Secondary schools and hobby clubs teach programming and mechanics with robots that pupils build themselves. They need a servo-built humanoid robot kit: two arms, two legs, a sensing head and its own controller. Pupils assemble it with a cross-head screwdriver, program it from a PC, then rebuild it into other machines. It walks, squats, stands briefly on one foot and holds light objects between its hands. It works indoors on dry floors, and gets picked up by any part, including the head.

The maker is a plastics moulder with an electronics line. Tooling money is short, so each new shape must earn its mould. Its mouldings hold about 0.15 mm between distant features.

Schools already own 12 V adaptors (5.5 × 2.5 mm barrel plug), PC leads (3.5 mm jack) and sensor modules. The modules use three-pin plugs at 2.5 mm pitch, carrying ground, supply and shared data, rated 3 A. Lithium cells are not allowed.

| Need | Target or limit |
|---|---|
| Volume | 5,000 kits a year |
| Driven joints | 18: three an arm, six a leg |
| Supply | 9.6 V nominal, rechargeable |
| Standing height, leads included | at most 420 mm |
| Mass with battery | at most 2.2 kg |
| Load held, arms stretched forward | 50 g a hand |
| Unloaded joint speed | 60° in 0.25 s or less |
| Knee bend | at least 110° |
| Balance | a few seconds on either foot |
| Working time, all joints at steady load | at least 20 min |
| Works cost | aim for €450 or less |

---

**What standing on one foot asks of a joint**

1. **Standing on one foot loads the hip most.** With hips 66 mm apart and a quarter of 2.2 kg in each leg, the standing hip holds (1.1 kg × 33 mm + 0.55 kg × 66 mm) × 9.81 = 0.71 N m. This lasts seconds. The stretched arm sets the lasting load: 50 g at 179 mm from the shoulder, plus an estimated 153 g of arm taken at about half its length, 92 mm, makes 0.23 N m. I want at least 0.3 N m steady and about twice the hip's load in reserve.

2. **One servo serves all 18 joints.** A smaller arm servo would save mass, but needs a second set of case, gears and board. One type spreads the cost of its moulds over 90,000 servos a year, and any servo replaces any other. It gives 1.62 N m stalled, 0.33 N m steady and 306°/s free.

**254:1 in a room 21 mm wide**

3. **Five spur stages.** A bought 17 mm brushed motor turns at 13,000 rpm and stalls at 11 mN m. Sixty degrees in 0.25 s allows a ratio up to 13,000 × 6 / 240 = 325; I take 254. Without losses that gives 2.8 N m, so 1.62 N m allows for 42% loss. Four equal stages would need a last wheel of about 40 teeth. At module 0.6 that is 24 mm, wider than the 21 mm room; the 29-tooth wheel is 18.4 mm over its tips.

4. **Moulded gears, one brass pinion.** Metal gears would bear more, but cost more in 18 servos. The last mesh carries 1.62 N m / 8.7 mm = 186 N. The second to fourth compound gears and the output gear are therefore PA6-GF30, greased. The first is acetal, which runs quietly on the brass pinion.

5. **Slots for two pins.** Two round seats with 0.02 mm of room can't absorb 0.15 mm of moulding scatter. The front cover therefore holds its two plain pins in slots 0.2 mm longer than wide, lying along the case. The most heavily loaded axle keeps a round seat.

6. **Plain bearings.** The horn's hub runs in an acetal bush and the gear's tail in the case. Ball bearings would run closer but add cost 18 times over. A flat potentiometer on the tail reads the joint's angle directly.

**Limbs that stay in line and fold**

7. **Frames hold both sides of a servo.** Fourteen joints have a U-frame with one cheek on the horn and the other on an acetal bush, so the output shaft doesn't take all the bending. Shoulder pitch and hip yaw hang on the horn alone, as the far side of their servos lies inside the torso.

8. **Hip and ankle axes cross.** Pitch and roll servos are tied into one block. Set in line, as in the arm, two joints lie 68 mm apart. Doing that at hip and ankle would add up to 136 mm and take the robot past 420 mm.

9. **The knee sits 14.5 mm back.** The shin's plate grips the knee servo 14.5 mm from its axis. The thigh frame puts that axis 14.5 mm behind, so hip and ankle line up again. Bending swings the servo's long end away from the frame. Its short end sweeps a radius of about 15 mm below a lip 17.5 mm from the axis, so the knee reaches 130°.

10. **Soles of 60 × 100 mm, set 8 mm outward.** This leaves 22 mm between them; centred soles would leave 6 mm. Leaning a leg 14° moves the hip 151 × sin 14° = 37 mm, enough to bring the torso over one foot.

11. **An 8 mm hole grid.** Horns, U-frames, end plates and side plates share four M2 holes on a 16 mm circle, so pupils can recombine them.

**Power on the back, three wires to each joint**

12. **Eight AA NiMH cells.** 9.6 V / 1.2 V = 8. Nested in two rows they are 27.4 mm thick, too much for the 24 mm between the shoulder servos. They go into the controller on the back.

13. **Two trunks.** Fourteen servos on one lead would draw 14 × 0.3 = 4.2 A, over the 3 A plug rating. Each trunk feeds one leg and one shoulder: 2.1 A for seven motors. Each arm's other two servos have their own lead. The main board measures trunk current and lowers torque after half a second above 3 A; a resettable fuse stands behind that.

14. **Limb leads run outside.** Hidden leads would need hollow joints and be hard to rebuild. Loops span the joints. Sockets stay free at elbows, ankles and head for sensor modules.

15. **The switch only signals.** It is rated 0.5 A, so it turns on a transistor that carries the supply.

**How each family is made**

- Servo and head cases, horns, all gears but the first and the pinion: moulded PA6-GF30. Draft runs from the case's middle; nut pockets have crush ribs.
- Frames and plates: moulded PC-ABS, with slides for the cross holes. Upper and lower pelvis frames are one shape.
- Shells, controller, hands, soles, buttons: moulded ABS, 2 mm walls in the torso shells.
- Bushes, washers and first gear: moulded acetal. Light pipes and guides: moulded polycarbonate.
- Pinion: turned and hobbed brass. Gear axle: headed, hardened and ground bearing steel.
- Boards: etched FR4. Battery pad: die-cut foam.
- Bought: motors, potentiometers, plain pins, battery, connectors, switches, optical parts, microphone, screws, nuts and inserts.

**From servo to standing robot**

1. Screw the motor into the servo body, press in the pins and stack the greased gears.
2. Fit board and potentiometer, close both covers with four long screws, press on the horn.
3. Press nuts into the lugs in use.
4. Build arms from the hand up and legs from the sole up. At each framed joint fit bush, frame, four horn screws, washer and M3 screw.
5. Fit head, branch board and shoulder servos into the chest; add back shell, hip yaw servos and pelvis frames.
6. Mount controller base, battery and panel; hang the limbs and plug in the leads.

For service, four screws free the panel with its board and uncover the battery.

**Check against the brief**

- 5,000 a year: not shown. The processes suit it, but cycle times, cavities and assembly hours for 90,000 servos are to be worked out.
- 18 joints, 9.6 V, no lithium: met.
- Height: met. Sole to head is 362 mm, and about 375 mm over the head's lead.
- Mass: met, 1,905 g.
- 50 g a hand: met for torque, 0.23 against 0.33 N m. The paddles' grip is to be tested.
- Speed: met, 60 / 306 = 0.20 s at 10 V, and slightly slower at 9.6 V.
- Knee: met, 130°, once hip, ankle and arm have moved to make room.
- Walking and squatting: walking, and the ABS soles' grip on dry floors, are to be tested. A squatting knee bears at most 1.905 kg / 2 × 9.81 × 77 mm = 0.72 N m, within the stall torque but above the steady rating, so only briefly.
- One foot: to be tested. The mass centre is estimated 13 mm from the middle of a sole 30 mm half-wide. The built hip needs 0.62 N m, above the steady rating, so only seconds are allowed.
- Working time: to be tested; 2.3 Ah / 5.9 A = 23 min.
- Connections: 12 V, PC and three-pin sockets fitted. The adaptor socket's 5 A doesn't cover the 5.9 A of all joints at steady load, so the socket could overheat. It therefore has its own slow 5 A fuse, and with the adaptor in, the main board measures the socket's current and lowers all torque limits together above 4.5 A. Charging takes 1 A of that and the electronics 0.5 A, which leaves the motors 3 A, or 56% of their steady 5.4 A; the robot is then weaker than on its battery. Charging and this limit are to be tested. The adaptors' own rating isn't known; schools must be asked, as one under 4.5 A needs a lower limit.
- Picking up by any part: to be tested. The head hangs on two 2 mm screws, each arm on one horn.
- Assembly with a screwdriver: met. On a plain floor the four nuts in each hand would turn with their screws, and pupils would need pliers, so they lie between ribs. The slots there are 4.0 mm wide at the back and 4.2 mm at the front nut; a nut measures at least 4.3 mm over its corners and can't turn.
- Cost: not costed. One servo type, moulded gears, plain bearings and shared frames serve it. Tooling for 35 moulded shapes and the works cost must be priced before release.

Weak spots that stay open:

- There is no clutch, so a hard fall can strip teeth; the buyer must say if spare gears will do. At stall the last wheels are estimated at up to 104 MPa against about 110. That is at 10 V; 12 V gives 125 MPa, so the servo boards must cap torque at 1.62 N m on any supply, which isn't in the model yet.
- There are no brakes; the robot sinks when switched off. Schools must be asked whether holding it by hand is enough.
- The fine first mesh may run rough in some servos.
- Bearing play lets the output rock about 0.6°, which shows most at the four joints without a second cheek. If it upsets the balance, these need a second bearing.
- A leg with all six motors stalled asks 9 A of 3 A plugs, until the limit acts. The plugs' maker must confirm half a second of this, or the limit must act sooner.

design.py (build123d, millimetres) builds the pieces and their assembly, and ends with product, the parts list, where each made piece names the folder of its shop programs. Its other words: bodies: what moves as one, the first standing still; joins: how the copies of a body hold; joints: a tree, each at 0 in the pose drawn; stops: copies that meet at the end of a range; couples: gears, screws, belts and cables; cables: drawn only; order: each copy with the way it comes from, and how far; show: about six seconds of the product at work; yearly: how many are made in a year; spec: the ratings, loads, sizes and flows of such a product; drives: what moves each axis; tools: tool points with their payload; balances: it walks, flies, swims or balances. Part 1 of 3:

FILE: design.py
"""Kit humanoid of 18 bus servos, moulded frames, a sensor head and a controller on its back."""

import math
from functools import cache

from build123d import *


# Moulding and fasteners
DRAFT = 0.6
GRID = 8  # pitch of all kit holes, and radius of the horn's hole circle
CROSS = [(GRID, 0), (0, GRID), (-GRID, 0), (0, -GRID)]
M2_HOLE, M2_SEAT, M2_POCKET, M2_NUT = 2.2, 4.4, 4.1, 1.6  # ISO 7045 head and ISO 4032 nut
NUT_GRIP, CRUSH_RIB = 3.85, 1  # a nut of 4 across flats is pressed in between ribs of this diameter
LEAD_IN = 0.3
M3_HOLE, INSERT_D, INSERT_L = 3.2, 4, 4  # knurled M3 insert for plastics
SIDES = (-1, 1)

# Servo case: the output axis is Z, the horn is on +Z, the body runs toward -Y
CASE_X, CASE_TOP, CASE_END, CASE_Z, SEAM_Z = 12.3, 11.5, -34.5, 16, 11
CASE_WALL, CASE_TOP_R, CASE_END_R, COVER_WALL = 1.8, 5, 2.5, 1.4
BULGE_X, BULGE_END, SEAM_BEAD = 5.2, -35.8, 0.1
PANEL_X, PANEL_END, PANEL_Z = 9.6, -32, 17
LUG_X, LUG_REACH, LUG_WIDTH, LUG_PLATE = 13.5, 2.5, 6.2, 1.5
LUG_ROWS = [-6.5 - GRID * k for k in range(4)]
END_LUG_Y = -36
HEAD_POSTS = [(s * 8.9, 8.1) for s in SIDES]
END_POSTS = [(s * 9.3, -31.3) for s in SIDES]
CASE_SCREW_Z, CASE_SCREW_HOLE, CASE_SCREW_PILOT = 14.4, 1.9, 1.4
SPIGOT_D, SPIGOT_H, POST_D = 3.3, 0.8, 4.9
FLOOR_TOP, FLOOR_UNDER, TAIL_END, DECK_Z, HEAD_RIB = -4.6, -6, -7, 10, -2
HORN_D, HORN_UNDER, HORN_Z, HORN_SEAT, HORN_NUT_Z = 22, 17.2, 20.5, 18.2, 17.3
BOSS_D, BOSS_Z, BOSS_FLOOR = 10, 19.5, 1.3  # the idler boss
JOURNAL_D, BUSH_D, BUSH_FROM, BUSH_TO, BUSH_LIP = 10.5, 13, 12.9, 16, 0.8  # the horn's hub is the journal
SHAFT_D, NECK_D, END_FLOAT = 9.6, 8, 0.05  # the bush's lip lies between the shaft's shoulder and the hub
SPLINE_D, SPLINE_ROOT, SPLINE_TEETH, SPLINE_FROM = 7.2, 6.2, 18, BUSH_FROM + BUSH_LIP
TAIL_D, KEY_D, KEY_FLAT = 6, 4, 1.5
RUNNING_PLAY, GEAR_PLAY, TAIL_PLAY, JOURNAL_PLAY = 0.2, 0.06, 0.12, 0.16  # on the diameter; the bush closes by 0.07 as it is pressed in
BUSH_PRESS, SPLINE_PRESS, PIN_PRESS = 0.1, 0.06, 0.015

# Servo gearing, 254:1. Teeth, pins and bearings are packed with a synthetic grease for plastics
STAGES = [(0.3, 10, 42), (0.4, 10, 30), (0.4, 11, 29), (0.4, 11, 29), (0.6, 10, 29)]  # module, pinion, wheel
PRESSURE_ANGLE, SHIFT, BACKLASH, ROOT_ROUND = 25, 0.15, 0.14, 0.35  # all but the angle in modules
CENTRES = [m * (pinion + wheel) / 2 for m, pinion, wheel in STAGES]
GEAR_LEVELS = [(10.1, 12.8, 14.2), (7.8, 10.7, 12.6), (2.4, 7.9, 10.5), (-4.5, 2.5, 7.7)]  # pinion's foot, wheel's under and top face
OUTPUT_FROM, OUTPUT_TO, PINION_FROM, PINION_TO = -4.4, 2.2, 11.2, 14.4
LONG_PIN, SHORT_PIN, PIN_TOP = (2, 22), (1.5, 8), 15.6  # diameter and length
AXLE_FOOT, AXLE_STEP, AXLE_TOP, AXLE_D = -6.9, 7.75, 16.1, 3  # the stepped axle of fourth and second gear
GEAR_BORES = [d + GEAR_PLAY for d in (SHORT_PIN[0], LONG_PIN[0], LONG_PIN[0], AXLE_D)]
SEAT_PLAY, SEAT_SLOT = 0.02, 0.2  # the gear pins' room in the front cover, and what their slots add along the case
TIP_ROOM = 0.3  # between a wheel's tips and the case
MOTOR_AT, MOTOR_D, MOTOR_LENGTH, MOTOR_FACE, MOTOR_SHAFT = (0, -26.2), 17, 20, 7.5, 1.5
PINION_BORE = 1.45  # reamed, and pressed on the motor's knurled shaft
MOTOR_SCREWS = [(MOTOR_AT[0] + s * 5.2, MOTOR_AT[1]) for s in SIDES]
PIN_B = (CENTRES[3] / 2, -math.sqrt(CENTRES[4] ** 2 - (CENTRES[3] / 2) ** 2))
PIN_A = (-PIN_B[0], PIN_B[1])
MOTOR_TO_B = math.dist(MOTOR_AT, PIN_B)
PIN_C_ANGLE = math.atan2(PIN_B[1] - MOTOR_AT[1], PIN_B[0]) + math.acos((CENTRES[0] ** 2 + MOTOR_TO_B**2 - CENTRES[1] ** 2) / (2 * CENTRES[0] * MOTOR_TO_B))
PIN_C = (CENTRES[0] * math.cos(PIN_C_ANGLE), MOTOR_AT[1] + CENTRES[0] * math.sin(PIN_C_ANGLE))
SHAFTS = [MOTOR_AT, PIN_C, PIN_B, PIN_A, PIN_B, (0, 0)]  # from the motor to the output

# Servo board and bus connectors (Molex SPOX pattern: three pins at 2.5 mm pitch)
BOARD_Z, BOARD_T, BOARD_X, BOARD_TOP, BOARD_END = -9.4, 1, 10.2, 9.5, -17.3
BOARD_SCREW, LAMP_AT, LAMP_D = (4.2, 7.2), (0, 8), 2
HEAD_BOARD_SCREW, BOARD_KEEPER = (7.6, -24), (9.3, -12, -9.6)  # the keepers' inner face and their two ends
POT_X, POT_TOP, POT_END, POT_H, POT_FLOAT = 5.5, 5.2, -6.8, 2.1, 0.2
BUS_PITCH, SOCKET_L, SOCKET_W, SOCKET_H, PLUG_H, PIN_HOLE = 2.5, 9.9, 4.9, 6, 7.2, 0.9
CRIMP_END = 5.4  # where a wire leaves its contact, inside the plug
SOCKETS = [(s * 5, -14.8) for s in SIDES]
MOTOR_PADS, MOTOR_TAG = [(s * 8.5, -18.8) for s in SIDES], 5.5
WIRE_D = 1.4

# U-frames: the web's outer face is z = 0, the joint axis runs along X
CHEEK, CHEEK_TIP, WEB, WEB_FLOOR = 3.5, 11.3, 4, 2.5
SCREW_FLOOR, WASHER_FLOOR, AXLE_HOLE, WASHER_D = 2.1, 2.7, 8, 10
TOE = 0.52  # draft of the cheeks' inner faces, which the horn screws draw flat
OFFSET_RISE, OFFSET, SHORT_RISE, LONG_RISE = 24, 14.5, 26.5, 52
NARROW_CREASE, NARROW_RUN, WINDOW_W, NARROW_CEILING = 6.5, 5.5, 9.4, 8
SKIRT_H, LIP_H = 13, 6.5
HIP_CREASE, HIP_RUN, HIP_WEB, ANKLE_CREASE, ANKLE_RUN = 12, 10.5, 3.4, 11, 13
NARROW_WINDOW, HIP_WINDOW, ANKLE_WINDOW = (16.8, 26), (32.4, 44), (31, 41)
OFFSET_HOLES, SHORT_HOLES = [(-1.8, 16.2)], [(s * GRID, 10.2) for s in SIDES]
LONG_HOLES = [(s * GRID, LONG_RISE - k * GRID) for s in SIDES for k in (2, 4)] + [(0, LONG_RISE - 3 * GRID)]
HIP_TIE, NARROW_TIE = (34.6, 4.6, 6.4), (19.3, 2.6, 3.9)  # the bar across a cable window: its place, underside and top
HIP_RISE, ANKLE_RISE, YOKE_HALF = 30, 29, 39
SOLE_SCREWS = [(u * 2 * GRID, v * GRID) for u in SIDES for v in SIDES]
BUSH_FLANGE, WASHER_H, WASHER_SEAT = 1, 2.4, 1.1

# Plates that grip a servo's lugs: the web's outer face is z = 0
PLATE, PLATE_HALF, PLATE_FLOOR, FLANGE_FLOOR, FLANGE_H = 3, 12.5, 1.6, 1.3, 8.8
PLATE_OUT = CASE_Z + PLATE
LUG_RISE = PLATE + LUG_REACH
PLATE_AT = LUG_ROWS[1]  # a side plate is centred on this lug
END_PLATE_AT = END_LUG_Y - LUG_RISE
PAIR_GAP = 35  # from the pitch axis to the middle of the roll servo
SPACER_H = 4

# Hand, sole and pelvis
HAND_BASE, PALM_Z, HAND_TIP, HAND_WALL, HAND_RIBS = 2.6, 30, 57, 2.2, (-5, 5)
SOLE_W, SOLE_L, SOLE_FLOOR, SOLE_RIM, SOLE_OUT, SOLE_BACK = 60, 100, 4, 8.5, 8, 7
PELVIS_REAR, PELVIS_FRONT, PELVIS_WEB = -27, 42, 3.5
PELVIS_SCREWS = [(s * GRID, y) for y in (25, -12) for s in SIDES]

# Skeleton. The torso's origin lies at hip height, midway between the yaw axes
HIP_X, SHOULDER_Z, SHOULDER_X = 33, 117, 52
HIP_Y = PAIR_GAP + HORN_Z - YOKE_HALF
YAW_Z = HIP_RISE + HORN_Z
IDLER_BOSS_H = YOKE_HALF - HIP_Y - BUSH_FLANGE - PLATE_OUT
UPPER_ARM = SHORT_RISE - END_PLATE_AT
THIGH, SHIN = LONG_RISE + OFFSET_RISE, PLATE_OUT + SPACER_H + LONG_RISE

# Chest and back shell, in torso coordinates
CHEST_X, CHEST_LOW, CHEST_TOP, CHEST_FRONT, BACK_Y, SHELL_WALL = 50, 70, 136, 33, -24, 2
HEAD_Y, NECK_Z = 13, 22.5
SHOULDER_LUGS = [SHOULDER_Z + LUG_ROWS[k] for k in (1, 3)]
CHEST_SCREWS = [(-37.5, 131.7), (37.5, 131.7), (0, 125)]
CHEST_SEAT, SEAM_SPIGOT = 3, (3.4, 1)  # diameter and height
NUT_ROOF, NUT_MOUTH = 74.3, 3.5  # the slots of the pelvis nuts
BRANCH_Y, BRANCH_Z, PCB = 27.5, 101, 1.6
BRANCH_SCREWS = [(s * 15.5, 0) for s in SIDES]
BRANCH_SOCKETS = [(s * 5.6, v) for v in (7, 0, -7) for s in SIDES]

# Controller, in torso coordinates
BOX_X, BOX_LOW, BOX_TOP, BOX_SEAM, BOX_FACE, PANEL_Y, PANEL_IN = 43, 72.7, 130.5, -58, -70, -69, -67.2
BOX_FLOOR, BOX_WALL, LID_Y, LID_T, MAIN_Y, MAIN_Z = BACK_Y - 1.8, 1.7, -55.2, 1.5, -60.4, 101
BOX_MIDDLE, BOX_PINS, BOX_PIN_D = (BOX_LOW + BOX_TOP) / 2, [(s * 25, MAIN_Z) for s in SIDES], 3
PANEL_SCREWS = [(s * 38.7, MAIN_Z + v * GRID) for s in SIDES for v in SIDES]
BOX_SCREWS, BOX_BOSS_Y = [(s * 36.5, z) for s in SIDES for z in (78.5, 124.5)], -17.4
PAD_AT, PAD_R = (-17, 98), 8.8
LID_SCREWS, LID_SEAT, LID_PROP = [PAD_AT, (24.5, 98.2)], MAIN_Y + 2, 6.4  # they hold lid and board in the cover
BUTTONS = [(PAD_AT[0] + u * PAD_R / GRID, PAD_AT[1] + v * PAD_R / GRID) for u, v in CROSS] + [(28.8, 105.2), (28.8, 91.3)]
LIGHTS = [(11.7 * k, 116.8) for k in (-2, -1, 0, 1)] + [(19, PAD_AT[1] + 8.5 * k) for k in (1, 0, -1)]
BUTTON_D, BUTTON_TRAVEL, TACT_H, TACT_PITCH, LIGHT_L, LIGHT_W = 4.8, 0.25, 4.3, (8, 4.5), 4.4, 2.2
JACK_AT, PANEL_SOCKET, SWITCH_AT, SWITCH_TRAVEL = (-36.5, 116.5), (25.2, 116), (-23, 121), 2.5
LINK_AT, SIDE_SOCKET_X = (0, 118.5), 35.5
TRUNK_SOCKETS, BATTERY_SOCKET = [(s * 36.2, MAIN_Z + s * 15.5) for s in SIDES], (36.2, MAIN_Z - 16)
POWER_PITCH, POWER_PIN, POWER_SOCKET_H, POWER_PLUG_H = 5, 1.6, 8, 15  # XT30 pattern
JACK_PINS, SWITCH_PINS, LINK_PINS = [(2, -1.5), (-2, -1.5)], [(k * 3.5, -1.3) for k in (-1, 0, 1)], [(-2, 0.5), (2, 0.5), (0, 3.5)]
CELL_D, SLEEVE, PACK_L, PACK_PLAY = 14.5, 0.15, 51.5, 0.2  # IEC HR6 cells at their largest, with tabs and end caps
CELL_ROW = CELL_D * math.sin(math.radians(60))
PACK_W, PACK_T = 4.5 * CELL_D + 2 * SLEEVE, CELL_ROW + CELL_D + 2 * SLEEVE
FOAM_W, FOAM_H, FOAM_T, FOAM_R, FOAM_X = 34, 30, 3, 2, CELL_D / 4  # squeezed by a third

# Head sensors, in the servo's coordinates
EYE_Z, EYE_GAP, EYE_D, SIDE_EYE_Y, EAR_Z = 2.5, 6, 3, -2, -5.5
LENS_L, LENS_GAP, HOLDER_W, HOLDER_L, HOLDER_PINS, EAR_AT = 1.9, 0.1, 4, 3.4, 2.2, (0, 1.2)

# Positive is forward, outward, toes out, knee bent, toes up. Backward, the thigh ends where its web meets the roll servo.
RANGES = {"shoulder pitch": (-150, 150), "shoulder roll": (-5, 180), "elbow": (-100, 100), "hip yaw": (-20, 45), "hip roll": (-20, 45),
          "hip pitch": (-28, 100), "knee": (-6, 130), "ankle pitch": (-28, 72), "ankle roll": (-35, 35)}
POSE = {"shoulder pitch": (2, -11), "shoulder roll": (39, 31), "elbow": (-70, -67), "hip yaw": (5, -2), "hip roll": (5, 0.5), "hip pitch": (-1, -6), "knee": (-4, -5)}
CENTRED = {"shoulder roll": 90}  # a servo senses 150 degrees each way from its centre mark; this horn is fitted with the arm straight out
MAKE_ROOM = {"shoulder pitch": [(1, "shoulder roll", 75)], "elbow": [(1, "shoulder roll", 90)], "shoulder roll": [(1, "elbow", 20)], "hip yaw": [(1, "shoulder roll", 75)],
             "hip roll": [(-1, "hip roll", 25), (1, "shoulder roll", 90), (-1, "shoulder roll", 90)], "knee": [(1, "hip pitch", 60), (1, "ankle pitch", 60), (1, "shoulder roll", 90)]}
STALL_TORQUE, STEADY_TORQUE, FREE_SPEED = 1.62, 0.33, 306  # N m and degrees a second, at 10 V


# Sketches and features that all pieces share


def discs(d, centres=((0, 0),)):
    with BuildSketch() as sketch:
        with Locations(*centres):
            Circle(d / 2)
    return sketch.sketch


def slots(width, run, centres=((0, 0),)):
    """Round-ended slots along Y, longer than wide by run."""
    with BuildSketch() as sketch:
        with Locations(*centres):
            SlotCenterToCenter(run, width, rotation=90)
    return sketch.sketch


def hexagons(across, centres=((0, 0),), turn=0):
    with BuildSketch() as sketch:
        with Locations(*centres):
            RegularPolygon(across / 2, 6, major_radius=False, rotation=turn)
    return sketch.sketch


def pads(length, width, centres=((0, 0),), radius=0):
    with BuildSketch() as sketch:
        with Locations(*centres):
            RectangleRounded(length, width, radius) if radius else Rectangle(length, width)
    return sketch.sketch


def field(u0, u1, v0, v1, radius=0):
    return pads(abs(u1 - u0), abs(v1 - v0), [((u0 + u1) / 2, (v0 + v1) / 2)], radius)


def outline(*corners):
    """A closed outline through corners (u, v) or (u, v, radius)."""
    points = [c[:2] for c in corners]
    if sum(a[0] * b[1] - a[1] * b[0] for a, b in zip(points, points[1:] + points[:1])) < 0:
        points.reverse()
    with BuildSketch() as sketch:
        Polygon(*points, align=None)
        for u, v, radius in [c for c in corners if len(c) == 3]:
            fillet(sketch.vertices().sort_by_distance((u, v, 0))[0], radius)
    return sketch.sketch


def symmetric(*corners):
    """The outline whose right half runs through the corners."""
    return outline(*corners, *[(-c[0], *c[1:]) for c in reversed(corners)])


def prism(sketch, start, end, along="Z", draft=0, mode=Mode.ADD):
    """Extrudes a sketch between two places on an axis; with draft it narrows toward the end.
    The sketch's coordinates are (y, z) along X, (x, z) along Y and (x, y) along Z."""
    plane, way = {"X": (Plane.YZ, 1), "Y": (Plane.XZ, -1), "Z": (Plane.XY, 1)}[along]
    with BuildPart() as feature:
        extrude(sketch, amount=abs(end - start), dir=(0, 0, 1), taper=draft)
        if way * (end - start) < 0:
            mirror(about=Plane.XY, mode=Mode.REPLACE)
    add(plane.offset(way * start) * feature.part, mode=mode)


def cut(sketch, start, end, along="Z", draft=0):
    prism(sketch, start, end, along, draft, Mode.SUBTRACT)


def trim(sketch, start, end, along="Z", draft=0):
    prism(sketch, start, end, along, draft, Mode.INTERSECT)


def turned(*profile, mode=Mode.ADD):
    """Revolves corners (radius, z) about Z."""
    revolve(Plane.XZ * outline(*profile), Axis.Z, mode=mode)


def polar(radius, angle):
    return radius * math.cos(angle), radius * math.sin(angle)


def lead_in(d, mouth, inward, centres=((0, 0),), size=LEAD_IN):
    """Chamfers the mouths of holes along Z."""
    cut(discs(d + 2 * size, centres), mouth, mouth + inward * 1.2 * size, draft=45)


def crush_ribs(centres, turn, floor, mouth):
    """Three tapered ribs on alternate flats of each nut pocket."""
    flats = [polar((NUT_GRIP + CRUSH_RIB) / 2, math.radians(turn + a)) for a in (0, 120, 240)]
    prism(discs(CRUSH_RIB, [(x + u, y + v) for x, y in centres for u, v in flats]), floor, mouth, draft=2.5)


def teeth(module, count, shift):
    """Involute spur teeth with fully rounded roots, the first one on +X."""
    pressure, pitch = math.radians(PRESSURE_ANGLE), module * count / 2
    base, tip, root = pitch * math.cos(pressure), pitch + module * (1 + shift), pitch - module * (1.25 - shift)
    involute = lambda angle: math.tan(angle) - angle
    thick = (math.pi / 2 + 2 * shift * math.tan(pressure) - BACKLASH / 2) / count
    half = lambda r: thick + involute(pressure) - involute(math.acos(min(base / r, 1)))
    foot, gap = max(base, root + ROOT_ROUND * module), math.pi / count
    with BuildSketch() as sketch:
        with BuildLine():
            for k in range(count):
                middle = 2 * math.pi * k / count
                for side in SIDES:
                    ThreePointArc(*[polar(r, middle + side * half(r)) for r in (foot, (3 * foot + 2 * tip) / 5, tip)])
                Line(polar(tip, middle - half(tip)), polar(tip, middle + half(tip)))
                ThreePointArc(polar(foot, middle + half(foot)), polar(root, middle + gap), polar(foot, middle + 2 * gap - half(foot)))
        make_face()
    return sketch.sketch if sketch.sketch.faces()[0].normal_at().Z > 0 else Sketch([-sketch.sketch.faces()[0]])


# The servo


def case_outline(inset=0):
    x, top, end = CASE_X - inset, CASE_TOP - inset, CASE_END + inset
    return symmetric((x, top, CASE_TOP_R - inset), (x, end, max(CASE_END_R - inset, 0.5)))


def case_room():
    """The inside of the case, with a post for a screw in each corner."""
    x, top, end = CASE_X - CASE_WALL, CASE_TOP - CASE_WALL, CASE_END + CASE_WALL
    (head_x, head_y), (end_x, end_y) = HEAD_POSTS[1], END_POSTS[1]
    head_x, head_y, end_x, end_y = head_x - POST_D / 2, head_y - POST_D / 2, end_x - 2, end_y + 2
    return symmetric((head_x, top), (head_x, head_y, POST_D / 2), (x, head_y), (x, end_y), (end_x, end_y, 1), (end_x, end))


def bulge_outline():
    return symmetric((BULGE_X, CASE_END + 1), (BULGE_X, BULGE_END, 0.8))


def side_lugs():
    return [(s * LUG_X, y) for s in SIDES for y in LUG_ROWS]


def end_lugs():
    return [(s * GRID, END_LUG_Y) for s in SIDES]


def lug_slits(more=0):
    # The wall outside each nut is too thin to fill and is left open
    return pads(2 + more, 2.3 + more, [(x + math.copysign(2, x), y) for x, y in side_lugs()]) + pads(2.3 + more, 2 + more, [(x, y - 2) for x, y in end_lugs()])


def nut_pockets():
    return hexagons(M2_POCKET + 0.05, side_lugs(), 30) + hexagons(M2_POCKET + 0.05, end_lugs()) + lug_slits()


def cover_shell(way):
    """The tray with ten keyhole lugs that front (way 1) and rear cover (way -1) share."""
    seam, face, inner = way * SEAM_Z, way * CASE_Z, way * (CASE_Z - COVER_WALL)
    prism(case_outline(0.05), seam, face, draft=1)
    prism(bulge_outline(), seam, face, draft=1)
    prism(pads(2 * LUG_REACH + 0.1, LUG_WIDTH, side_lugs()), seam, face, draft=DRAFT)
    prism(pads(LUG_WIDTH, 2 * LUG_REACH + 0.1, end_lugs()), seam, face, draft=DRAFT)
    cut(case_room(), seam, inner, draft=DRAFT)
    cut(nut_pockets(), seam, way * (CASE_Z - LUG_PLATE), draft=0.55)
    for lugs, turn in [(side_lugs()[:len(LUG_ROWS)], 0), (side_lugs()[len(LUG_ROWS):], 180), (end_lugs(), 90)]:
        crush_ribs(lugs, turn, way * (CASE_Z - LUG_PLATE), way * (SEAM_Z + 0.4))
    cut(discs(M2_HOLE, side_lugs() + end_lugs()) + pads(1, 3.8, side_lugs()) + pads(3.8, 1, end_lugs()), way * (CASE_Z - LUG_PLATE), face)
    prism(discs(SPIGOT_D, HEAD_POSTS), seam, way * (SEAM_Z - SPIGOT_H))


def panel_outline(top, inset=0):
    x, end = PANEL_X - inset, PANEL_END + inset
    return symmetric((x, top - inset, 1), (x, end + 3.2), (x - 3, end + 2.6), (x - 3, end, 0.5))


def crown_outline(more=0):
    """The raised field over the horn, which bears the centre mark."""
    return symmetric((5.2 + more, CASE_TOP - 0.2 + more), (6.4 + more, 8.6 + more / 2), (6.4 + more, 6))


@cache
def make_front_cover():
    inner, pin_mouth, seat = CASE_Z - COVER_WALL, GEAR_LEVELS[0][2] + 0.15, BUSH_D / 2
    with BuildPart() as cover:
        cover_shell(1)
        prism(panel_outline(-3) + crown_outline() - discs(2 * GRID + 3), CASE_Z, PANEL_Z)  # the horn screws' tips sweep between panel and boss
        turned((0, BUSH_FROM), (seat + 1.3, BUSH_FROM), (seat + 1.35, CASE_Z), (seat + 0.4, PANEL_Z - 0.4), (seat + 0.4, PANEL_Z), (0, PANEL_Z))
        cut(field(-0.3, 0.3, 9.5, CASE_TOP), PANEL_Z, PANEL_Z - 0.6)  # centre mark
        # Keepers hold the gears down; at the long pins they are half rings, open where the next wheel passes
        prism(discs(4.4, [PIN_A]) & pads(3, 5, [(PIN_A[0] - 1.5, PIN_A[1])]), inner, GEAR_LEVELS[2][2] + 0.2, draft=DRAFT)
        prism(discs(4.4, [PIN_B]) & pads(5, 3, [(PIN_B[0], PIN_B[1] + 1.5)]), inner, GEAR_LEVELS[1][2] + 0.1, draft=DRAFT)
        prism(discs(3.8, [PIN_A, PIN_B, PIN_C]), inner, pin_mouth)
        # The spigots place the cover. The two plain pins stand in slots, which take up its shrinkage and hold them across the case
        for d, centre, mouth, lead in [(LONG_PIN[0], PIN_A, GEAR_LEVELS[2][2] + 0.2, 0.5), (SHORT_PIN[0], PIN_C, pin_mouth, LEAD_IN)]:
            cut(slots(d + SEAT_PLAY, SEAT_SLOT, [centre]), mouth, PIN_TOP + 0.3)
            cut(slots(d + 2 * lead, SEAT_SLOT, [centre]), mouth, mouth + 1.2 * lead, draft=45)
        cut(discs(LONG_PIN[0] + SEAT_PLAY, [PIN_B]), GEAR_LEVELS[1][2], AXLE_TOP + 0.1)
        lead_in(LONG_PIN[0], GEAR_LEVELS[1][2] + 0.1, 1, [PIN_B], 0.5)
        turned((0, BUSH_FROM), (seat, BUSH_FROM), (seat, BUSH_TO - 0.25), (seat - 0.25, BUSH_TO), (0, BUSH_TO), mode=Mode.SUBTRACT)
        lead_in(BUSH_D, BUSH_FROM, 1)
        cut(discs(JOURNAL_D + 0.5), BUSH_TO, PANEL_Z)
        cut(discs(5, [MOTOR_AT]), inner, CASE_Z - 0.6)
        cut(discs(CASE_SCREW_HOLE, HEAD_POSTS + END_POSTS), SEAM_Z - SPIGOT_H, CASE_Z)
        cut(discs(3.5, HEAD_POSTS + END_POSTS), CASE_SCREW_Z, PANEL_Z)
    return cover.part


def idler_boss(centre, foot, tip):
    """It points to -Z; its edge is broken to pass the bush in a frame."""
    prism(discs(BOSS_D, [centre]), foot, tip + 0.5, draft=1)
    prism(discs(BOSS_D - 2 * (foot - tip - 0.5) * math.tan(math.radians(1)), [centre]), tip + 0.5, tip, draft=45)


@cache
def make_rear_cover():
    with BuildPart() as cover:
        cover_shell(-1)
        prism(panel_outline(-18.4), -CASE_Z, -PANEL_Z)
        idler_boss((0, 0), -CASE_Z, -BOSS_Z)
        for side in SIDES:  # keepers, which hold the board down beside its sockets when a plug is pulled
            prism(field(side * BOARD_KEEPER[0], side * (CASE_X - CASE_WALL + 0.2), *BOARD_KEEPER[1:]), COVER_WALL - CASE_Z, -SEAM_Z, draft=DRAFT)
            prism(field(side * (BOARD_KEEPER[0] + 0.05), side * (BOARD_X + 0.2), BOARD_KEEPER[1] + 0.05, BOARD_KEEPER[2] - 0.05), -SEAM_Z, BOARD_Z - BOARD_T)
        prism(field(-2.4, 2.4, 4, 10.2, 0.6), -CASE_Z, -PANEL_Z)
        prism(discs(2 * INSERT_D), COVER_WALL - CASE_Z, BOSS_FLOOR - BOSS_Z + INSERT_L)
        cut(discs(INSERT_D), -SEAM_Z, BOSS_FLOOR - BOSS_Z)
        cut(discs(M3_HOLE), -CASE_Z, -BOSS_Z)
        cut(discs(MOTOR_D + 0.4, [MOTOR_AT]), -SEAM_Z, -13)
        cut(field(-7, 7, -29, -20, 1), -SEAM_Z, COVER_WALL - PANEL_Z)
        cut(pads(2 * SOCKET_L + 0.5, SOCKET_W + 0.4, [(0, SOCKETS[0][1])]), -SEAM_Z, -PANEL_Z)
        cut(discs(LAMP_D, [LAMP_AT]), -SEAM_Z, -PANEL_Z)
        cut(discs(CASE_SCREW_PILOT, HEAD_POSTS + END_POSTS), SPIGOT_H - SEAM_Z, 0.8 - CASE_Z)
    return cover.part


def make_light_pipe():
    """It carries the status light through the rear cover, and stands over the LED on two legs, shut in between board and cover."""
    foot = BOARD_Z - BOARD_T - 0.2
    with BuildPart() as pipe:
        prism(field(-2.5, 2.5, -1, 1.5), COVER_WALL - CASE_Z, foot, draft=DRAFT)
        cut(pads(2.8, 4), foot, foot - 1.1)
        prism(discs(LAMP_D - RUNNING_PLAY), COVER_WALL - CASE_Z, -PANEL_Z)
    return pipe.part


def body_shell():
    """The middle of servo and head, parted at half height."""
    for way in SIDES:
        prism(case_outline(), 0, way * SEAM_Z, draft=DRAFT)
        prism(bulge_outline(), 0, way * SEAM_Z, draft=DRAFT)
        prism(case_outline(-SEAM_BEAD), 0, way * 0.2)  # the fine seam round its waist
        prism(field(-BULGE_X - SEAM_BEAD, BULGE_X + SEAM_BEAD, CASE_END + 1, BULGE_END - SEAM_BEAD, 0.9), 0, way * 0.2)


def body_joints():
    """Ways for the case screws, the covers' spigots and the lug nuts."""
    for way in SIDES:
        cut(discs(CASE_SCREW_HOLE + 0.2, HEAD_POSTS + END_POSTS), way * SEAM_Z, 0, draft=DRAFT)
        cut(discs(SPIGOT_D + 0.1, HEAD_POSTS), way * SEAM_Z, way * (SEAM_Z - SPIGOT_H - 0.2))
        cut(pads(M2_POCKET + 0.05, 4.8, side_lugs()) + pads(4.8, M2_POCKET + 0.05, end_lugs()), way * SEAM_Z, way * (SEAM_Z - 2.2), draft=DRAFT)


def board_posts(floor, screw, tie):
    """The screw post, tied to the wall, and the two ledges that the board lies on."""
    prism(discs(3.6, [screw]) + tie, floor, BOARD_Z, draft=DRAFT)
    prism(pads(2.2, 3, [(s * 10.1, SOCKETS[0][1]) for s in SIDES]), floor, BOARD_Z, draft=DRAFT)
    cut(discs(CASE_SCREW_PILOT, [screw]), BOARD_Z, BOARD_Z + 5)


@cache
def make_servo_body():
    swept = STAGES[2][0] * (STAGES[2][2] / 2 + 1 - SHIFT) + TIP_ROOM
    tower = (discs(MOTOR_D + 2.6, [MOTOR_AT]) + field(-13, 13, -37, -22)) - discs(2 * swept, [PIN_A, PIN_B])
    with BuildPart() as body:
        body_shell()
        cut(case_room(), SEAM_Z, DECK_Z)
        cut(case_room() - tower, DECK_Z, FLOOR_TOP, draft=DRAFT)
        cut(case_room(), -SEAM_Z, -8)
        cut(case_room() - tower, -8, FLOOR_UNDER, draft=DRAFT)
        prism(discs(4.4, [PIN_A]), FLOOR_TOP, GEAR_LEVELS[2][0] - 0.1, draft=DRAFT)
        prism(discs(TAIL_D + 3), FLOOR_UNDER, TAIL_END)
        prism(discs(4.6, [PIN_A]), FLOOR_UNDER, PIN_TOP - LONG_PIN[1] - 1)
        prism(discs(AXLE_D + 2.6, [PIN_B]), FLOOR_UNDER, AXLE_FOOT - 0.9)
        board_posts(FLOOR_UNDER, BOARD_SCREW, field(BOARD_SCREW[0] - 1.2, BOARD_SCREW[0] + 1.2, BOARD_SCREW[1], CASE_TOP - 1))
        cut(discs(MOTOR_D + 0.44, [MOTOR_AT]), -SEAM_Z, MOTOR_FACE, draft=0.55)
        cut(discs(6.1, [MOTOR_AT]) + discs(1.8, MOTOR_SCREWS), MOTOR_FACE, DECK_Z)
        cut(discs(TAIL_D), TAIL_END, FLOOR_TOP)
        lead_in(TAIL_D, FLOOR_TOP, -1)
        for d, centre, foot, mouth in [(LONG_PIN[0], PIN_A, PIN_TOP - LONG_PIN[1], GEAR_LEVELS[2][0] - 0.1), (AXLE_D, PIN_B, AXLE_FOOT, FLOOR_TOP), (SHORT_PIN[0], PIN_C, MOTOR_FACE, DECK_Z)]:
            cut(discs(d - PIN_PRESS, [centre]), foot, mouth)  # the pins are pressed in, and stand true for the cover
            lead_in(d - PIN_PRESS, mouth, -1, [centre])
        guide = GEAR_LEVELS[2][0] - 3  # the tall boss only guides its pin, and then tapers to the press fit
        cut(discs(LONG_PIN[0] + 0.04, [PIN_A]), guide, GEAR_LEVELS[2][0])
        cut(discs(LONG_PIN[0] + 0.04, [PIN_A]), guide, guide - 3.2, draft=DRAFT)
        body_joints()
    return body.part


def spline(more=0):
    """Teeth with flanks of 30 degrees. The groove at +Y is left out, so that the horn goes on one way only."""
    groove = [(SPLINE_D, -7.5), (SPLINE_ROOT, -2.8), (SPLINE_ROOT, 2.8), (SPLINE_D, 7.5)]
    return outline(*[polar((d + more) / 2, math.radians(90 + 360 * k / SPLINE_TEETH + a)) for k in range(1, SPLINE_TEETH) for d, a in groove])


@cache
def make_horn():
    hub, end = (JOURNAL_D - JOURNAL_PLAY) / 2, SPLINE_FROM + END_FLOAT
    with BuildPart() as horn:
        turned((0, end), (hub - 0.5, end), (hub, end + 0.5), (hub, HORN_UNDER), (HORN_D / 2, HORN_UNDER), (HORN_D / 2 - 0.04, HORN_Z - 0.4), (HORN_D / 2 - 0.4, HORN_Z), (0, HORN_Z))
        cut(spline(), end, HORN_UNDER)
        lead_in(SPLINE_ROOT, end, 1)
        cut(discs(2.8) + discs(M2_HOLE, CROSS), HORN_UNDER, HORN_Z)
        cut(discs(8.4) - discs(7.4), HORN_Z - 0.3, HORN_Z)
        cut(discs(5.6), HORN_SEAT, HORN_Z)
        cut(hexagons(M2_POCKET, CROSS[1::2]) + hexagons(M2_POCKET, CROSS[::2], 30), HORN_UNDER, HORN_NUT_Z + M2_NUT)
        for k, hole in enumerate(CROSS):
            crush_ribs([hole], 90 * k + 180, HORN_NUT_Z + M2_NUT, HORN_UNDER)
        cut(discs(2, [polar(5.6, math.radians(a)) for a in range(45, 360, 90)]), HORN_Z - 0.3, HORN_Z)
        cut(field(-0.3, 0.3, 9.9, 11.5), HORN_Z - 0.6, HORN_Z)  # centre mark
    return horn.part


def key_outline(more=0):
    """The potentiometer's 4 mm D hole."""
    return discs(KEY_D + 2 * more) & field(-3, 3, -3, KEY_FLAT + more)


@cache
def make_output_gear():
    module, _, count = STAGES[4]
    tail, tip = (TAIL_D - TAIL_PLAY) / 2, BOARD_Z + 0.3
    with BuildPart() as gear:
        prism(teeth(module, count, -SHIFT), OUTPUT_FROM, OUTPUT_TO)
        cut(discs(SHAFT_D + 3) - discs(SHAFT_D), OUTPUT_TO, OUTPUT_FROM + 2.2, draft=1)
        prism(discs(SHAFT_D), OUTPUT_TO, BUSH_FROM - END_FLOAT, draft=DRAFT)
        prism(discs(NECK_D), BUSH_FROM - END_FLOAT, SPLINE_FROM - 0.1)
        prism(spline(SPLINE_PRESS), SPLINE_FROM - 0.1, HORN_UNDER)
        turned((SPLINE_ROOT / 2 + 0.1, HORN_UNDER), (NECK_D / 2, HORN_UNDER), (NECK_D / 2, HORN_UNDER - 0.7), mode=Mode.SUBTRACT)
        turned((0, OUTPUT_FROM), (tail, OUTPUT_FROM), (tail, TAIL_END + 0.1 + LEAD_IN), (tail - LEAD_IN, TAIL_END + 0.1), (0, TAIL_END + 0.1))
        prism(key_outline(0.02), TAIL_END + 0.1, tip + LEAD_IN)  # a push fit, so that the flat has no backlash
        prism(key_outline(0.02), tip + LEAD_IN, tip, draft=45)
        cut(discs(2.2), HORN_UNDER, FLOOR_TOP, draft=0.55)
    return gear.part


def compound_gear(k):
    """Wheel of stage k over the pinion of the next stage."""
    foot, under, top = GEAR_LEVELS[k]
    with BuildPart() as gear:
        prism(teeth(STAGES[k][0], STAGES[k][2], -SHIFT), under, top)
        prism(teeth(STAGES[k + 1][0], STAGES[k + 1][1], SHIFT), foot, under)
        if k == 3:  # the widest wheel is cored out between hub and rim
            cut(discs(7.8) - discs(5.2), top, under + 2, draft=1)
        cut(discs(GEAR_BORES[k]), foot, top)
        lead_in(GEAR_BORES[k], foot, 1, size=0.2)
    return gear.part


def make_first_gear():
    return compound_gear(0)


def make_second_gear():
    return compound_gear(1)


def make_third_gear():
    return compound_gear(2)


def make_fourth_gear():
    return compound_gear(3)


def make_pinion():
    with BuildPart() as pinion:
        prism(teeth(STAGES[0][0], STAGES[0][1], SHIFT), PINION_FROM, PINION_TO)
        cut(discs(PINION_BORE), PINION_FROM, PINION_TO)
    return pinion.part


def axle_profile():
    """Thick where the fourth gear bears the last two meshes; the second gear stands on its shoulder."""
    thick, thin = AXLE_D / 2, LONG_PIN[0] / 2
    return [(thick - LEAD_IN, AXLE_FOOT), (thick, AXLE_FOOT + LEAD_IN), (thick, AXLE_STEP - 0.25), (thin, AXLE_STEP + 0.15), (thin, AXLE_TOP - LEAD_IN), (thin - LEAD_IN, AXLE_TOP)]


def make_gear_axle():
    with BuildPart() as axle:
        turned((0, AXLE_FOOT), *axle_profile(), (0, AXLE_TOP))
    return axle.part


def make_output_bush():
    """Pressed into the front cover. The horn's hub runs in it, and its lip takes the thrust both ways."""
    outer, bore, neck = (BUSH_D + BUSH_PRESS) / 2, JOURNAL_D / 2, (NECK_D + RUNNING_PLAY) / 2
    with BuildPart() as bush:
        turned((neck, BUSH_FROM), (outer, BUSH_FROM), (outer, BUSH_TO - LEAD_IN), (outer - LEAD_IN, BUSH_TO), (bore + 0.2, BUSH_TO), (bore, BUSH_TO - 0.2), (bore, SPLINE_FROM), (neck, SPLINE_FROM))
    return bush.part


def make_motor():
    """The can; its face is at z = 0."""
    with BuildPart() as motor:
        prism(discs(MOTOR_D), 0, -MOTOR_LENGTH)
        chamfer(motor.edges().filter_by(GeomType.CIRCLE), 0.4)
        prism(discs(6), 0, 1.4)
        prism(discs(5), -MOTOR_LENGTH, -MOTOR_LENGTH - 1.2)
        prism(pads(1.6, 0.4, [(s * MOTOR_TAG, 0) for s in SIDES]), -MOTOR_LENGTH, -MOTOR_LENGTH - 1.6)  # solder tags
        cut(discs(MOTOR_SHAFT + 0.04), 1.4, -6)
        cut(discs(1.6, [(x, 0) for x, _ in MOTOR_SCREWS]), 0, -3.2)
    return motor.part


def make_motor_shaft():
    with BuildPart() as shaft:
        prism(discs(MOTOR_SHAFT), -5.9, PINION_TO - MOTOR_FACE)
    return shaft.part


def make_potentiometer():
    with BuildPart() as body:
        prism(symmetric((POT_X, POT_TOP, 3), (POT_X, POT_END, 0.5)), BOARD_Z, BOARD_Z + POT_H)
        cut(discs(6 + 2 * POT_FLOAT), BOARD_Z + 0.1, BOARD_Z + POT_H - 0.3)
        cut(discs(4.8), BOARD_Z + 0.1, BOARD_Z + POT_H)
    return body.part


def make_potentiometer_rotor():
    """It floats in its housing by more than the shaft's play, so the shaft's bearings take all load."""
    with BuildPart() as rotor:
        prism(discs(6), BOARD_Z + 0.1 + POT_FLOAT, BOARD_Z + POT_H - 0.3 - POT_FLOAT)
        cut(key_outline(), BOARD_Z, BOARD_Z + POT_H)
    return rotor.part


def bus_pins(centres):
    return [(x + k * BUS_PITCH, y) for x, y in centres for k in (-1, 0, 1)]


def servo_board_outline():
    """Seen from the rear, as the board is laid out."""
    return symmetric((6.2, BOARD_TOP), (6.2, 5.4, 1), (BOARD_X, 5.4), (BOARD_X, BOARD_END - 3), (6.8, BOARD_END - 3), (5.6, BOARD_END))


def make_servo_board():
    with BuildPart() as board:
        prism(servo_board_outline(), 0, BOARD_T)
        cut(discs(CASE_SCREW_HOLE, [(-BOARD_SCREW[0], BOARD_SCREW[1])]) + discs(PIN_HOLE, bus_pins(SOCKETS) + MOTOR_PADS), 0, BOARD_T)
    return board.part


def plug_outline(play=0):
    """Two cut corners key the plug."""
    x, y = SOCKET_L / 2 - 0.7 + play, SOCKET_W / 2 - 0.7 + play
    return symmetric((x, y), (x, 0.9 - y), (x - 0.9, -y))


def make_bus_socket():
    with BuildPart() as socket:
        prism(pads(SOCKET_L, SOCKET_W), 0, SOCKET_H)
        cut(plug_outline(0.03), 1.2, SOCKET_H)
        prism(discs(0.7, bus_pins([(0, 0)])), -2.2, 4.5)
    return socket.part


def make_bus_plug():
    with BuildPart() as plug:
        prism(plug_outline(), 1.2, SOCKET_H + 0.1)
        prism(pads(SOCKET_L, SOCKET_W - 0.9), SOCKET_H + 0.1, PLUG_H)
        cut(discs(0.7, bus_pins([(0, 0)])), 1.2, 4.8)
        cut(pads(1.8, 2.9, bus_pins([(0, 0)])), CRIMP_END - 0.1, PLUG_H)
    return plug.part


# Standard parts


def pan_screw(d, length, head, height, point):
    """A cross-recessed pan head screw; the head bears on z = 0."""
    with BuildPart() as screw:
        turned((0, height), (0.3 * head, height), (head / 2, 0.45 * height), (head / 2, 0), (d / 2, 0), (d / 2, point - length), (max(d / 2 - point, 0.1 * d), -length), (0, -length))
        cut(pads(0.55 * head, 0.14 * head) + pads(0.14 * head, 0.55 * head), height, 0.4 * height)
    return screw.part


def make_machine_screw(d, length):
    """ISO 7045."""
    return pan_screw(d, length, *{1.6: (3.2, 1.3), 2: (4, 1.6), 3: (5.6, 2.4)}[d], 0.12 * d)


def make_tapping_screw(d, length):
    return pan_screw(d, length, round(1.9 * d, 1), 0.83 * d, 0.8 * d)


def make_nut():
    """ISO 4032, M2."""
    with BuildPart() as nut:
        prism(hexagons(4) - discs(2), 0, M2_NUT)
    return nut.part


def make_insert():  # its knurl is melted into the hole and left undrawn
    with BuildPart() as insert:
        prism(discs(INSERT_D) - discs(3), 0, -INSERT_L)
    return insert.part


def make_gear_pin(d, length):
    with BuildPart() as pin:
        prism(discs(d), 0, length)
        chamfer(pin.edges().filter_by(GeomType.CIRCLE), 0.1 * d)
    return pin.part


# The frames


def cheek_outline(half, crease, straight, rise, offset=0, tip=CHEEK_TIP):
    """A cheek seen along the axis: full width up to straight (one height a side), then tangent to its round tip."""
    slope, corners = math.tan(math.radians(DRAFT)), []
    for side, height in zip(SIDES, straight):
        y = side * (half - (height - crease) * slope)
        angle = math.atan2(height - rise, y - offset) + side * math.acos(tip / math.dist((y, height), (offset, rise)))
        u, v = polar(tip, angle)
        corners += [(side * (half - crease * slope), 0), (side * half, crease), (y, height), (offset + u, rise + v)][::side]
    return outline(*corners, (offset, rise)) + discs(2 * tip, [(offset, rise)])


def u_room(half, rise, crease, run, web=WEB):
    """The inside of a U-frame, seen across its width; the cheeks' tips are bevelled to lead the servo in."""
    inside = lambda z: half + (z - rise + GRID) * math.tan(math.radians(TOE))
    knee, mouth, top = max(crease + 1, web + 4), rise + GRID + 1.4, rise + 14
    return symmetric((inside(knee) - run + 1, web), (inside(knee), knee), (inside(mouth), mouth), (inside(mouth) + 0.4 * (top - mouth), top))


def u_section(half, rise, crease, run, web=WEB):
    outer = lambda z: half + CHEEK + (rise - z) * math.tan(math.radians(DRAFT))
    return symmetric((outer(crease) - run, 0), (outer(crease), crease), (outer(rise + 14), rise + 14)) - u_room(half, rise, crease, run, web)


def u_frame(half, rise, crease, run, cheek, offset=0, web=WEB):
    """Web and two cheeks, each cheek with the horn's holes and the seat of an idler."""
    prism(cheek, -half - 6, half + 6, "X")
    trim(u_section(half, rise, crease, run, web), -30, 30, "Y")
    holes = [(offset + u, rise + v) for u, v in CROSS]
    for side in SIDES:
        cut(discs(AXLE_HOLE, [(offset, rise)]) + discs(M2_HOLE, holes), side * (half - 1), side * (half + 6), "X")
        cut(discs(M2_SEAT, holes), side * (half + SCREW_FLOOR), side * (half + 6), "X")
        cut(discs(WASHER_D + 0.3, [(offset, rise)]), side * (half + WASHER_FLOOR), side * (half + 6), "X")


def web_holes(places, floor, thick, centre=AXLE_HOLE):
    """Kit holes whose pockets take a screw's head or a nut."""
    cut(discs(M2_HOLE, places) + (discs(centre) if centre else []), 0, thick)
    cut(hexagons(M2_POCKET, places), floor, thick + 0.5)


def corner_windows(start, end):
    """Cable ways through a frame's corners."""
    return pads(end - start, WINDOW_W, [(side * (start + end) / 2, 0) for side in SIDES])


def tie_bars(x):
    return pads(1.6, WINDOW_W + 1, [(s * x, 0) for s in SIDES])


def narrow_frame(half_width, straight, rise, offset=0):
    u_frame(HORN_Z, rise, NARROW_CREASE, NARROW_RUN, cheek_outline(half_width, NARROW_CREASE, straight, rise, offset), offset)
    cut(corner_windows(*NARROW_WINDOW), 0, NARROW_CEILING, draft=1)
    prism(tie_bars(NARROW_TIE[0]), *NARROW_TIE[1:])
    web_holes(CROSS, WEB_FLOOR, WEB)


def skirt(half_width, height, corner):
    """A wall that stiffens one edge of the web."""
    with BuildPart() as wall:
        prism(field(-HORN_Z - 1, HORN_Z + 1, half_width - 2.5, half_width - 0.3), WEB - 0.1, height + corner, draft=1)
        cut(symmetric((HORN_Z - corner, height), (HORN_Z + 1, height + corner + 1)), -20, 20, "Y")
        trim(symmetric((HORN_Z - 1, 3), (HORN_Z + 1, NARROW_CREASE), (HORN_Z + 1, 30)), -20, 20, "Y")
    add(wall.part)


@cache
def make_offset_frame():
    with BuildPart() as frame:
        narrow_frame(13, (18.8, NARROW_CREASE + 0.5), OFFSET_RISE, OFFSET)
        skirt(13, LIP_H, 4)
        cut(discs(2, OFFSET_HOLES), -26, 26, "X")
    return frame.part


@cache
def make_short_frame():
    with BuildPart() as frame:
        narrow_frame(12.8, (14, 14), SHORT_RISE)
        cut(discs(2, SHORT_HOLES), -26, 26, "X")
    return frame.part


@cache
def make_long_frame():
    with BuildPart() as frame:
        narrow_frame(14, (30, 30), LONG_RISE)
        skirt(14, SKIRT_H, 3.5)
        cut(discs(2, LONG_HOLES), -26, 26, "X")
    return frame.part


@cache
def make_hip_yoke():
    with BuildPart() as yoke:
        u_frame(YOKE_HALF, HIP_RISE, HIP_CREASE, HIP_RUN, cheek_outline(13.6, HIP_CREASE, (HIP_CREASE + 1,) * 2, HIP_RISE), web=HIP_WEB)
        cut(corner_windows(*HIP_WINDOW), 0, HIP_CREASE, draft=1)
        prism(tie_bars(HIP_TIE[0]), *HIP_TIE[1:])
        web_holes(CROSS, WEB_FLOOR, HIP_WEB)
        cut(discs(AXLE_HOLE, [(s * 3 * GRID, 0) for s in SIDES]), 0, HIP_WEB, draft=1)
    return yoke.part

@cache
def make_ankle_yoke():
    with BuildPart() as yoke:
        u_frame(YOKE_HALF, ANKLE_RISE, ANKLE_CREASE, ANKLE_RUN, cheek_outline(14, ANKLE_CREASE, (18.5, 18.5), ANKLE_RISE, tip=12.3))
        cut(corner_windows(*ANKLE_WINDOW), 0, ANKLE_CREASE, draft=1)
        web_holes(SOLE_SCREWS + CROSS, WEB_FLOOR, WEB)
    return yoke.part


def channel_room():
    return symmetric((CASE_Z, PLATE), (CASE_Z + 7 * math.tan(math.radians(DRAFT)), PLATE + 7))


def channel(flange, holes):
    """A web with two flanges that straddle a servo's lugs."""
    section = symmetric((PLATE_OUT - 2, 0), (PLATE_OUT, 2), (PLATE_OUT, PLATE + 7)) - channel_room()
    prism(flange, -PLATE_OUT, PLATE_OUT, "X")
    trim(section, -20, 20, "Y")
    for side in SIDES:
        cut(discs(M2_HOLE, [(y, LUG_RISE) for y in holes]), side * (CASE_Z - 0.5), side * PLATE_OUT, "X")
        cut(discs(M2_SEAT, [(y, LUG_RISE) for y in holes]), side * (CASE_Z + FLANGE_FLOOR), side * PLATE_OUT, "X")


def side_flange():
    return symmetric((PLATE_HALF, 0), (PLATE_HALF, PLATE), (PLATE_HALF - 0.1, 5.6), (9.3, FLANGE_H))


def plate_windows():
    """The cable window, and a slot for a cable tie at each flange."""
    return pads(9, 5.6) + pads(2.2, 6, [(s * (CASE_Z - 1.3), 0) for s in SIDES])


def side_channel():
    channel(side_flange(), (-GRID, 0, GRID))
    web_holes(CROSS + [(u * GRID, v * GRID) for u in SIDES for v in SIDES], PLATE_FLOOR, PLATE, centre=0)
    cut(plate_windows(), 0, PLATE)


@cache
def make_side_plate():
    with BuildPart() as plate:
        side_channel()
    return plate.part


@cache
def make_pair_plate():
    """A side plate that runs on to the lugs of a second servo, whose axis crosses the first one's."""
    row, edge = PAIR_GAP - LUG_X, PAIR_GAP - CASE_Z - PLATE + FLANGE_H
    holes = [(row, y) for y in (-GRID, 0, GRID)]
    with BuildPart() as plate:
        channel(side_flange(), (-GRID, 0, GRID))
        cut(pads(9, 5.6), 0, PLATE)
        cut(pads(13, 8), 0, 0.6)
        prism(outline((CASE_Z, -PLATE_HALF), (row, -PLATE_HALF), (edge, -9.3), (edge, 9.3), (row, PLATE_HALF), (CASE_Z, PLATE_HALF)), 0, PLATE)
        cut(discs(M2_HOLE, holes), 0, PLATE)
        cut(discs(M2_SEAT, holes), 0, PLATE - FLANGE_FLOOR)
    return plate.part


@cache
def make_idler_plate():
    """A side plate that carries the far bearing of the roll axis."""
    axis = [(0, -PLATE_AT)]
    with BuildPart() as plate:
        channel(side_flange(), (-GRID, 0, GRID))
        web_holes([(u * GRID, v * GRID) for u in SIDES for v in (-1, 0)] + [(0, -GRID)], PLATE_FLOOR, PLATE, centre=0)
        cut(plate_windows(), 0, PLATE)
        prism(discs(BOSS_D + 3, axis), PLATE, 0, draft=1)
        idler_boss(axis[0], 0, -IDLER_BOSS_H)
        cut(discs(M3_HOLE, axis), -IDLER_BOSS_H, PLATE)
        cut(discs(INSERT_D, axis), PLATE, BOSS_FLOOR - IDLER_BOSS_H)
    return plate.part


@cache
def make_end_plate():
    ear = FLANGE_H - 0.3
    with BuildPart() as plate:
        channel(symmetric((PLATE_HALF, 0), (PLATE_HALF, PLATE), (PLATE_HALF - 0.1, 6), (10, ear), (6, ear), (3.2, 5)), (-GRID, GRID))
        web_holes(CROSS, PLATE_FLOOR, PLATE)
    return plate.part


def make_spacer():
    with BuildPart() as spacer:
        prism(discs(HORN_D), 0, SPACER_H, draft=1)
        cut(discs(AXLE_HOLE), SPACER_H, 0, draft=1)
        cut(discs(M2_HOLE, CROSS), 0, SPACER_H)
    return spacer.part


def make_idler_bush():
    """Its flange lies on the boss at z = 0."""
    length = BUSH_FLANGE + WASHER_FLOOR + 0.2
    with BuildPart() as bush:
        turned((M3_HOLE / 2, 0), (BOSS_D / 2 - 0.8, 0), (BOSS_D / 2, 0.5), (BOSS_D / 2, BUSH_FLANGE), (3.9, BUSH_FLANGE), (3.9, length - 0.3), (3.6, length), (M3_HOLE / 2, length))
    return bush.part


def make_idler_washer():
    with BuildPart() as washer:
        turned((M3_HOLE / 2, 0), (WASHER_D / 2, 0), (WASHER_D / 2, WASHER_H - 0.4), (WASHER_D / 2 - 0.4, WASHER_H), (3, WASHER_H), (3, WASHER_SEAT), (M3_HOLE / 2, WASHER_SEAT))
    return washer.part


def hand_back(inset=0):
    """The line of the hand's back, as (y, z) from wrist to tip."""
    return [(PLATE_HALF - inset, -1), (13.2 - inset, PALM_Z + 3 - 0.2 * inset), (4.6 - 1.1 * inset, HAND_TIP - 3.5 - 0.2 * inset)]


def hand_plan(inset=0):
    wrist, finger = PLATE_OUT - inset, 14.5 - inset
    return symmetric((wrist, inset and HAND_BASE), (wrist, PALM_Z - 3 - inset), (finger, PALM_Z + 1 - inset), (finger - 3, HAND_TIP - inset, 6 - inset))


@cache
def make_hand():
    side = outline((-PLATE_HALF, 0), (PLATE_HALF, 0), *hand_back()[1:], (1.5, HAND_TIP + 0.5), (-1.8, HAND_TIP - 1), (-2, HAND_TIP - 6), (6, PALM_Z - 0.5), (2.5, 24), (3, 10.5), (-3.5, 4.6), (-PLATE_HALF, 4.3))
    with BuildPart() as scoop:
        prism(hand_plan(HAND_WALL) - field(-0.9, 0.9, 10, HAND_TIP) - pads(1.4, HAND_TIP - 10, [(x, HAND_TIP / 2 + 5) for x in HAND_RIBS]), -13, 13, "Y", draft=DRAFT)
        trim(outline((-14, -1), *hand_back(HAND_WALL), (-1, HAND_TIP - 2), (-14, HAND_TIP - 2)), -20, 20, "X")
    with BuildPart() as hand:
        prism(hand_plan() + field(-PLATE_OUT, PLATE_OUT, -1, 1), 13.3, -13, "Y", draft=DRAFT)
        trim(side, -20, 20, "X")
        add(scoop.part, mode=Mode.SUBTRACT)
        cut(outline((-14, 5), (7, 5), (8, PALM_Z), (-1, HAND_TIP - 5), (-14, HAND_TIP - 5)), HAND_RIBS[0] - 1.2, HAND_RIBS[1] + 1.2, "X")  # the ribs are lower than the rims
        prism(pads(1.2, 2.6, [(x + s * 2.6, HAND_BASE + 0.5) for x in (-GRID, 0, GRID) for s in SIDES]), 11, -11, "Y", draft=0.3)  # ribs that stop the nuts turning
        cut(discs(M2_HOLE, CROSS) + discs(AXLE_HOLE), 0, HAND_BASE + 2)
    return hand.part


def sole_outline(inset=0):
    x, y = SOLE_W / 2 - inset, SOLE_L / 2 - inset
    return symmetric((x - 7.5 + 0.45 * inset, -y, 5 - inset), (x, 17 - y, 12), (x, y - 14, 14), (x - 8, y, 10 - inset))


def sole_screws():
    return [(2 * GRID * k, SOLE_BACK - HIP_Y + v * 2 * GRID) for k in (-1, 0, 1) for v in SIDES]


@cache
def make_sole():
    row = SOLE_BACK - HIP_Y
    spare = [(GRID * k, row - 4 * GRID - 1.5) for k in range(-2, 3)] + [(s * GRID, row + v * GRID) for s in SIDES for v in (-2, -1, 1)] + [(s * 2 * GRID, row) for s in SIDES] + [(s * 13, y) for s in SIDES for y in (14, 26)] + [(GRID * k, 38) for k in (-1, 0, 1)]
    lugs = [(s * 27.3, y) for s in SIDES for y in (-19, 31)]
    with BuildPart() as sole:
        prism(sole_outline(), 0, SOLE_RIM, draft=1.5)
        cut(sole_outline(2.6) - discs(5, lugs), SOLE_RIM, SOLE_FLOOR, draft=1.5)
        cut(field(-14, 14, -SOLE_L, 5 - SOLE_L / 2), SOLE_RIM, SOLE_FLOOR + 1, draft=1.5)
        cut(discs(2, lugs), SOLE_RIM, 2, draft=1)
        cut(discs(M2_HOLE, sole_screws() + spare), 0, SOLE_FLOOR)
        cut(hexagons(M2_POCKET, sole_screws() + spare), 0, SOLE_FLOOR - PLATE_FLOOR)
        cut(pads(6.5, 1, [(s * 21.5, y) for s in SIDES for y in (-28.5, -22, 24)]), SOLE_FLOOR, SOLE_FLOOR - 0.6)
    return sole.part


def pelvis_lugs():
    return [(s * (HIP_X - LUG_X), -LUG_ROWS[k]) for s in SIDES for k in (1, 3)]


@cache
def make_pelvis_frame():
    """The upper half; the yaw servos' middle is z = 0, and the lower half is the same piece."""
    top, wall = CASE_Z + PELVIS_WEB, HIP_X - CASE_Z - 0.2
    lug = -LUG_ROWS[0] - LUG_WIDTH / 2 - 0.3
    with BuildPart() as frame:
        prism(symmetric((19.6, PELVIS_REAR), (19.6, 4), (22.8, 9), (22.8, 34), (wall, 37), (wall, PELVIS_FRONT, 1)), CASE_Z, top, draft=1)
        prism(symmetric((19.6, PELVIS_REAR), (19.6, lug), (wall, lug), (wall, PELVIS_FRONT, 1)), CASE_Z, SEAM_Z, draft=1)
        prism(symmetric((wall - 0.1, 22), (wall - 0.1, PELVIS_FRONT - 0.1, 1)), SEAM_Z, 0, draft=1)
        cut(symmetric((14.8, PELVIS_REAR - 1), (14.8, PELVIS_FRONT - 2.4)), 0, CASE_Z, draft=1)
        cut(pads(8, 20, [(s * 17, PELVIS_FRONT - 6) for s in SIDES]), 0, 5.7, draft=1)
        for side in SIDES:
            cut(outline((side * 16, top + 0.1), (side * 20, top + 0.1), (side * 20, top - 3.9)), PELVIS_REAR - 1, 0, "Y")
            prism(outline((side * 12.6, CASE_Z), (side * 15.2, CASE_Z), (side * 15.2, CASE_Z - 2.6)), PELVIS_REAR + 0.2, 0, "Y")
        cut(discs(M2_HOLE, pelvis_lugs() + PELVIS_SCREWS + [(s * GRID, -20) for s in SIDES]), CASE_Z, top)
        cut(discs(M2_SEAT, pelvis_lugs()), CASE_Z + PLATE_FLOOR, top)
        cut(discs(M2_SEAT, PELVIS_SCREWS), CASE_Z, top - 2)
        cut(pads(21, 10, [(0, HEAD_Y)], 2) + discs(AXLE_HOLE, [(0, -18)]), CASE_Z, top, draft=1)  # for the leg leads, and a driver to the head's screws
    return frame.part


# The torso


def torso_outline(inner=False):
    """Seen from the front, at the seam."""
    if inner:
        side = SHOULDER_X - HORN_Z + CASE_Z + CASE_Z * math.tan(math.radians(DRAFT))
        return symmetric((42.3, CHEST_LOW + SHELL_WALL - 0.2), (side, 77.4), (side, 129), (42.5, CHEST_TOP - SHELL_WALL + 0.1))
    return symmetric((43, CHEST_LOW), (CHEST_X, 77), (CHEST_X, 129.5), (43.5, CHEST_TOP))


def chest_facets(wall=0):
    """Cuts the chest's slanted faces; with a wall, those of the room inside."""
    front, slant = CHEST_FRONT - wall, 1.4 * wall
    trim(outline((-1, 60), (front, 60), (front, 124.5 - 0.4 * wall), (front - 10.6 - 0.6 * wall, 138 - 1.2 * wall + wall), (-1, 138)), -60, 60, "X")
    trim(symmetric((CHEST_X + 1, -1), (CHEST_X + 1, 23 - 2.2 * wall), (46 - 0.6 * wall, front)), 60, 140)
    with BuildPart() as notches:  # under the chin and at both lower corners
        prism(outline((front + 1, 118.7 - 0.5 * wall), (front + 1, 140), (front - 15 - slant, 140), (front - 15 - slant, 139 + 0.5 * slant - 0.5 * wall)), -60, 60, "X")
        prism(outline((front + 1, 87.5 + 0.4 * wall), (front - 11 - 0.2 * wall, 69), (front + 1, 69)), -60, 60, "X")
        trim(field(-12 - wall, 12 + wall, 110, 145) + pads(36, 30, [(s * (41 - wall), 80) for s in SIDES]), front + 1, 8, "Y", draft=DRAFT)
    add(notches.part, mode=Mode.SUBTRACT)
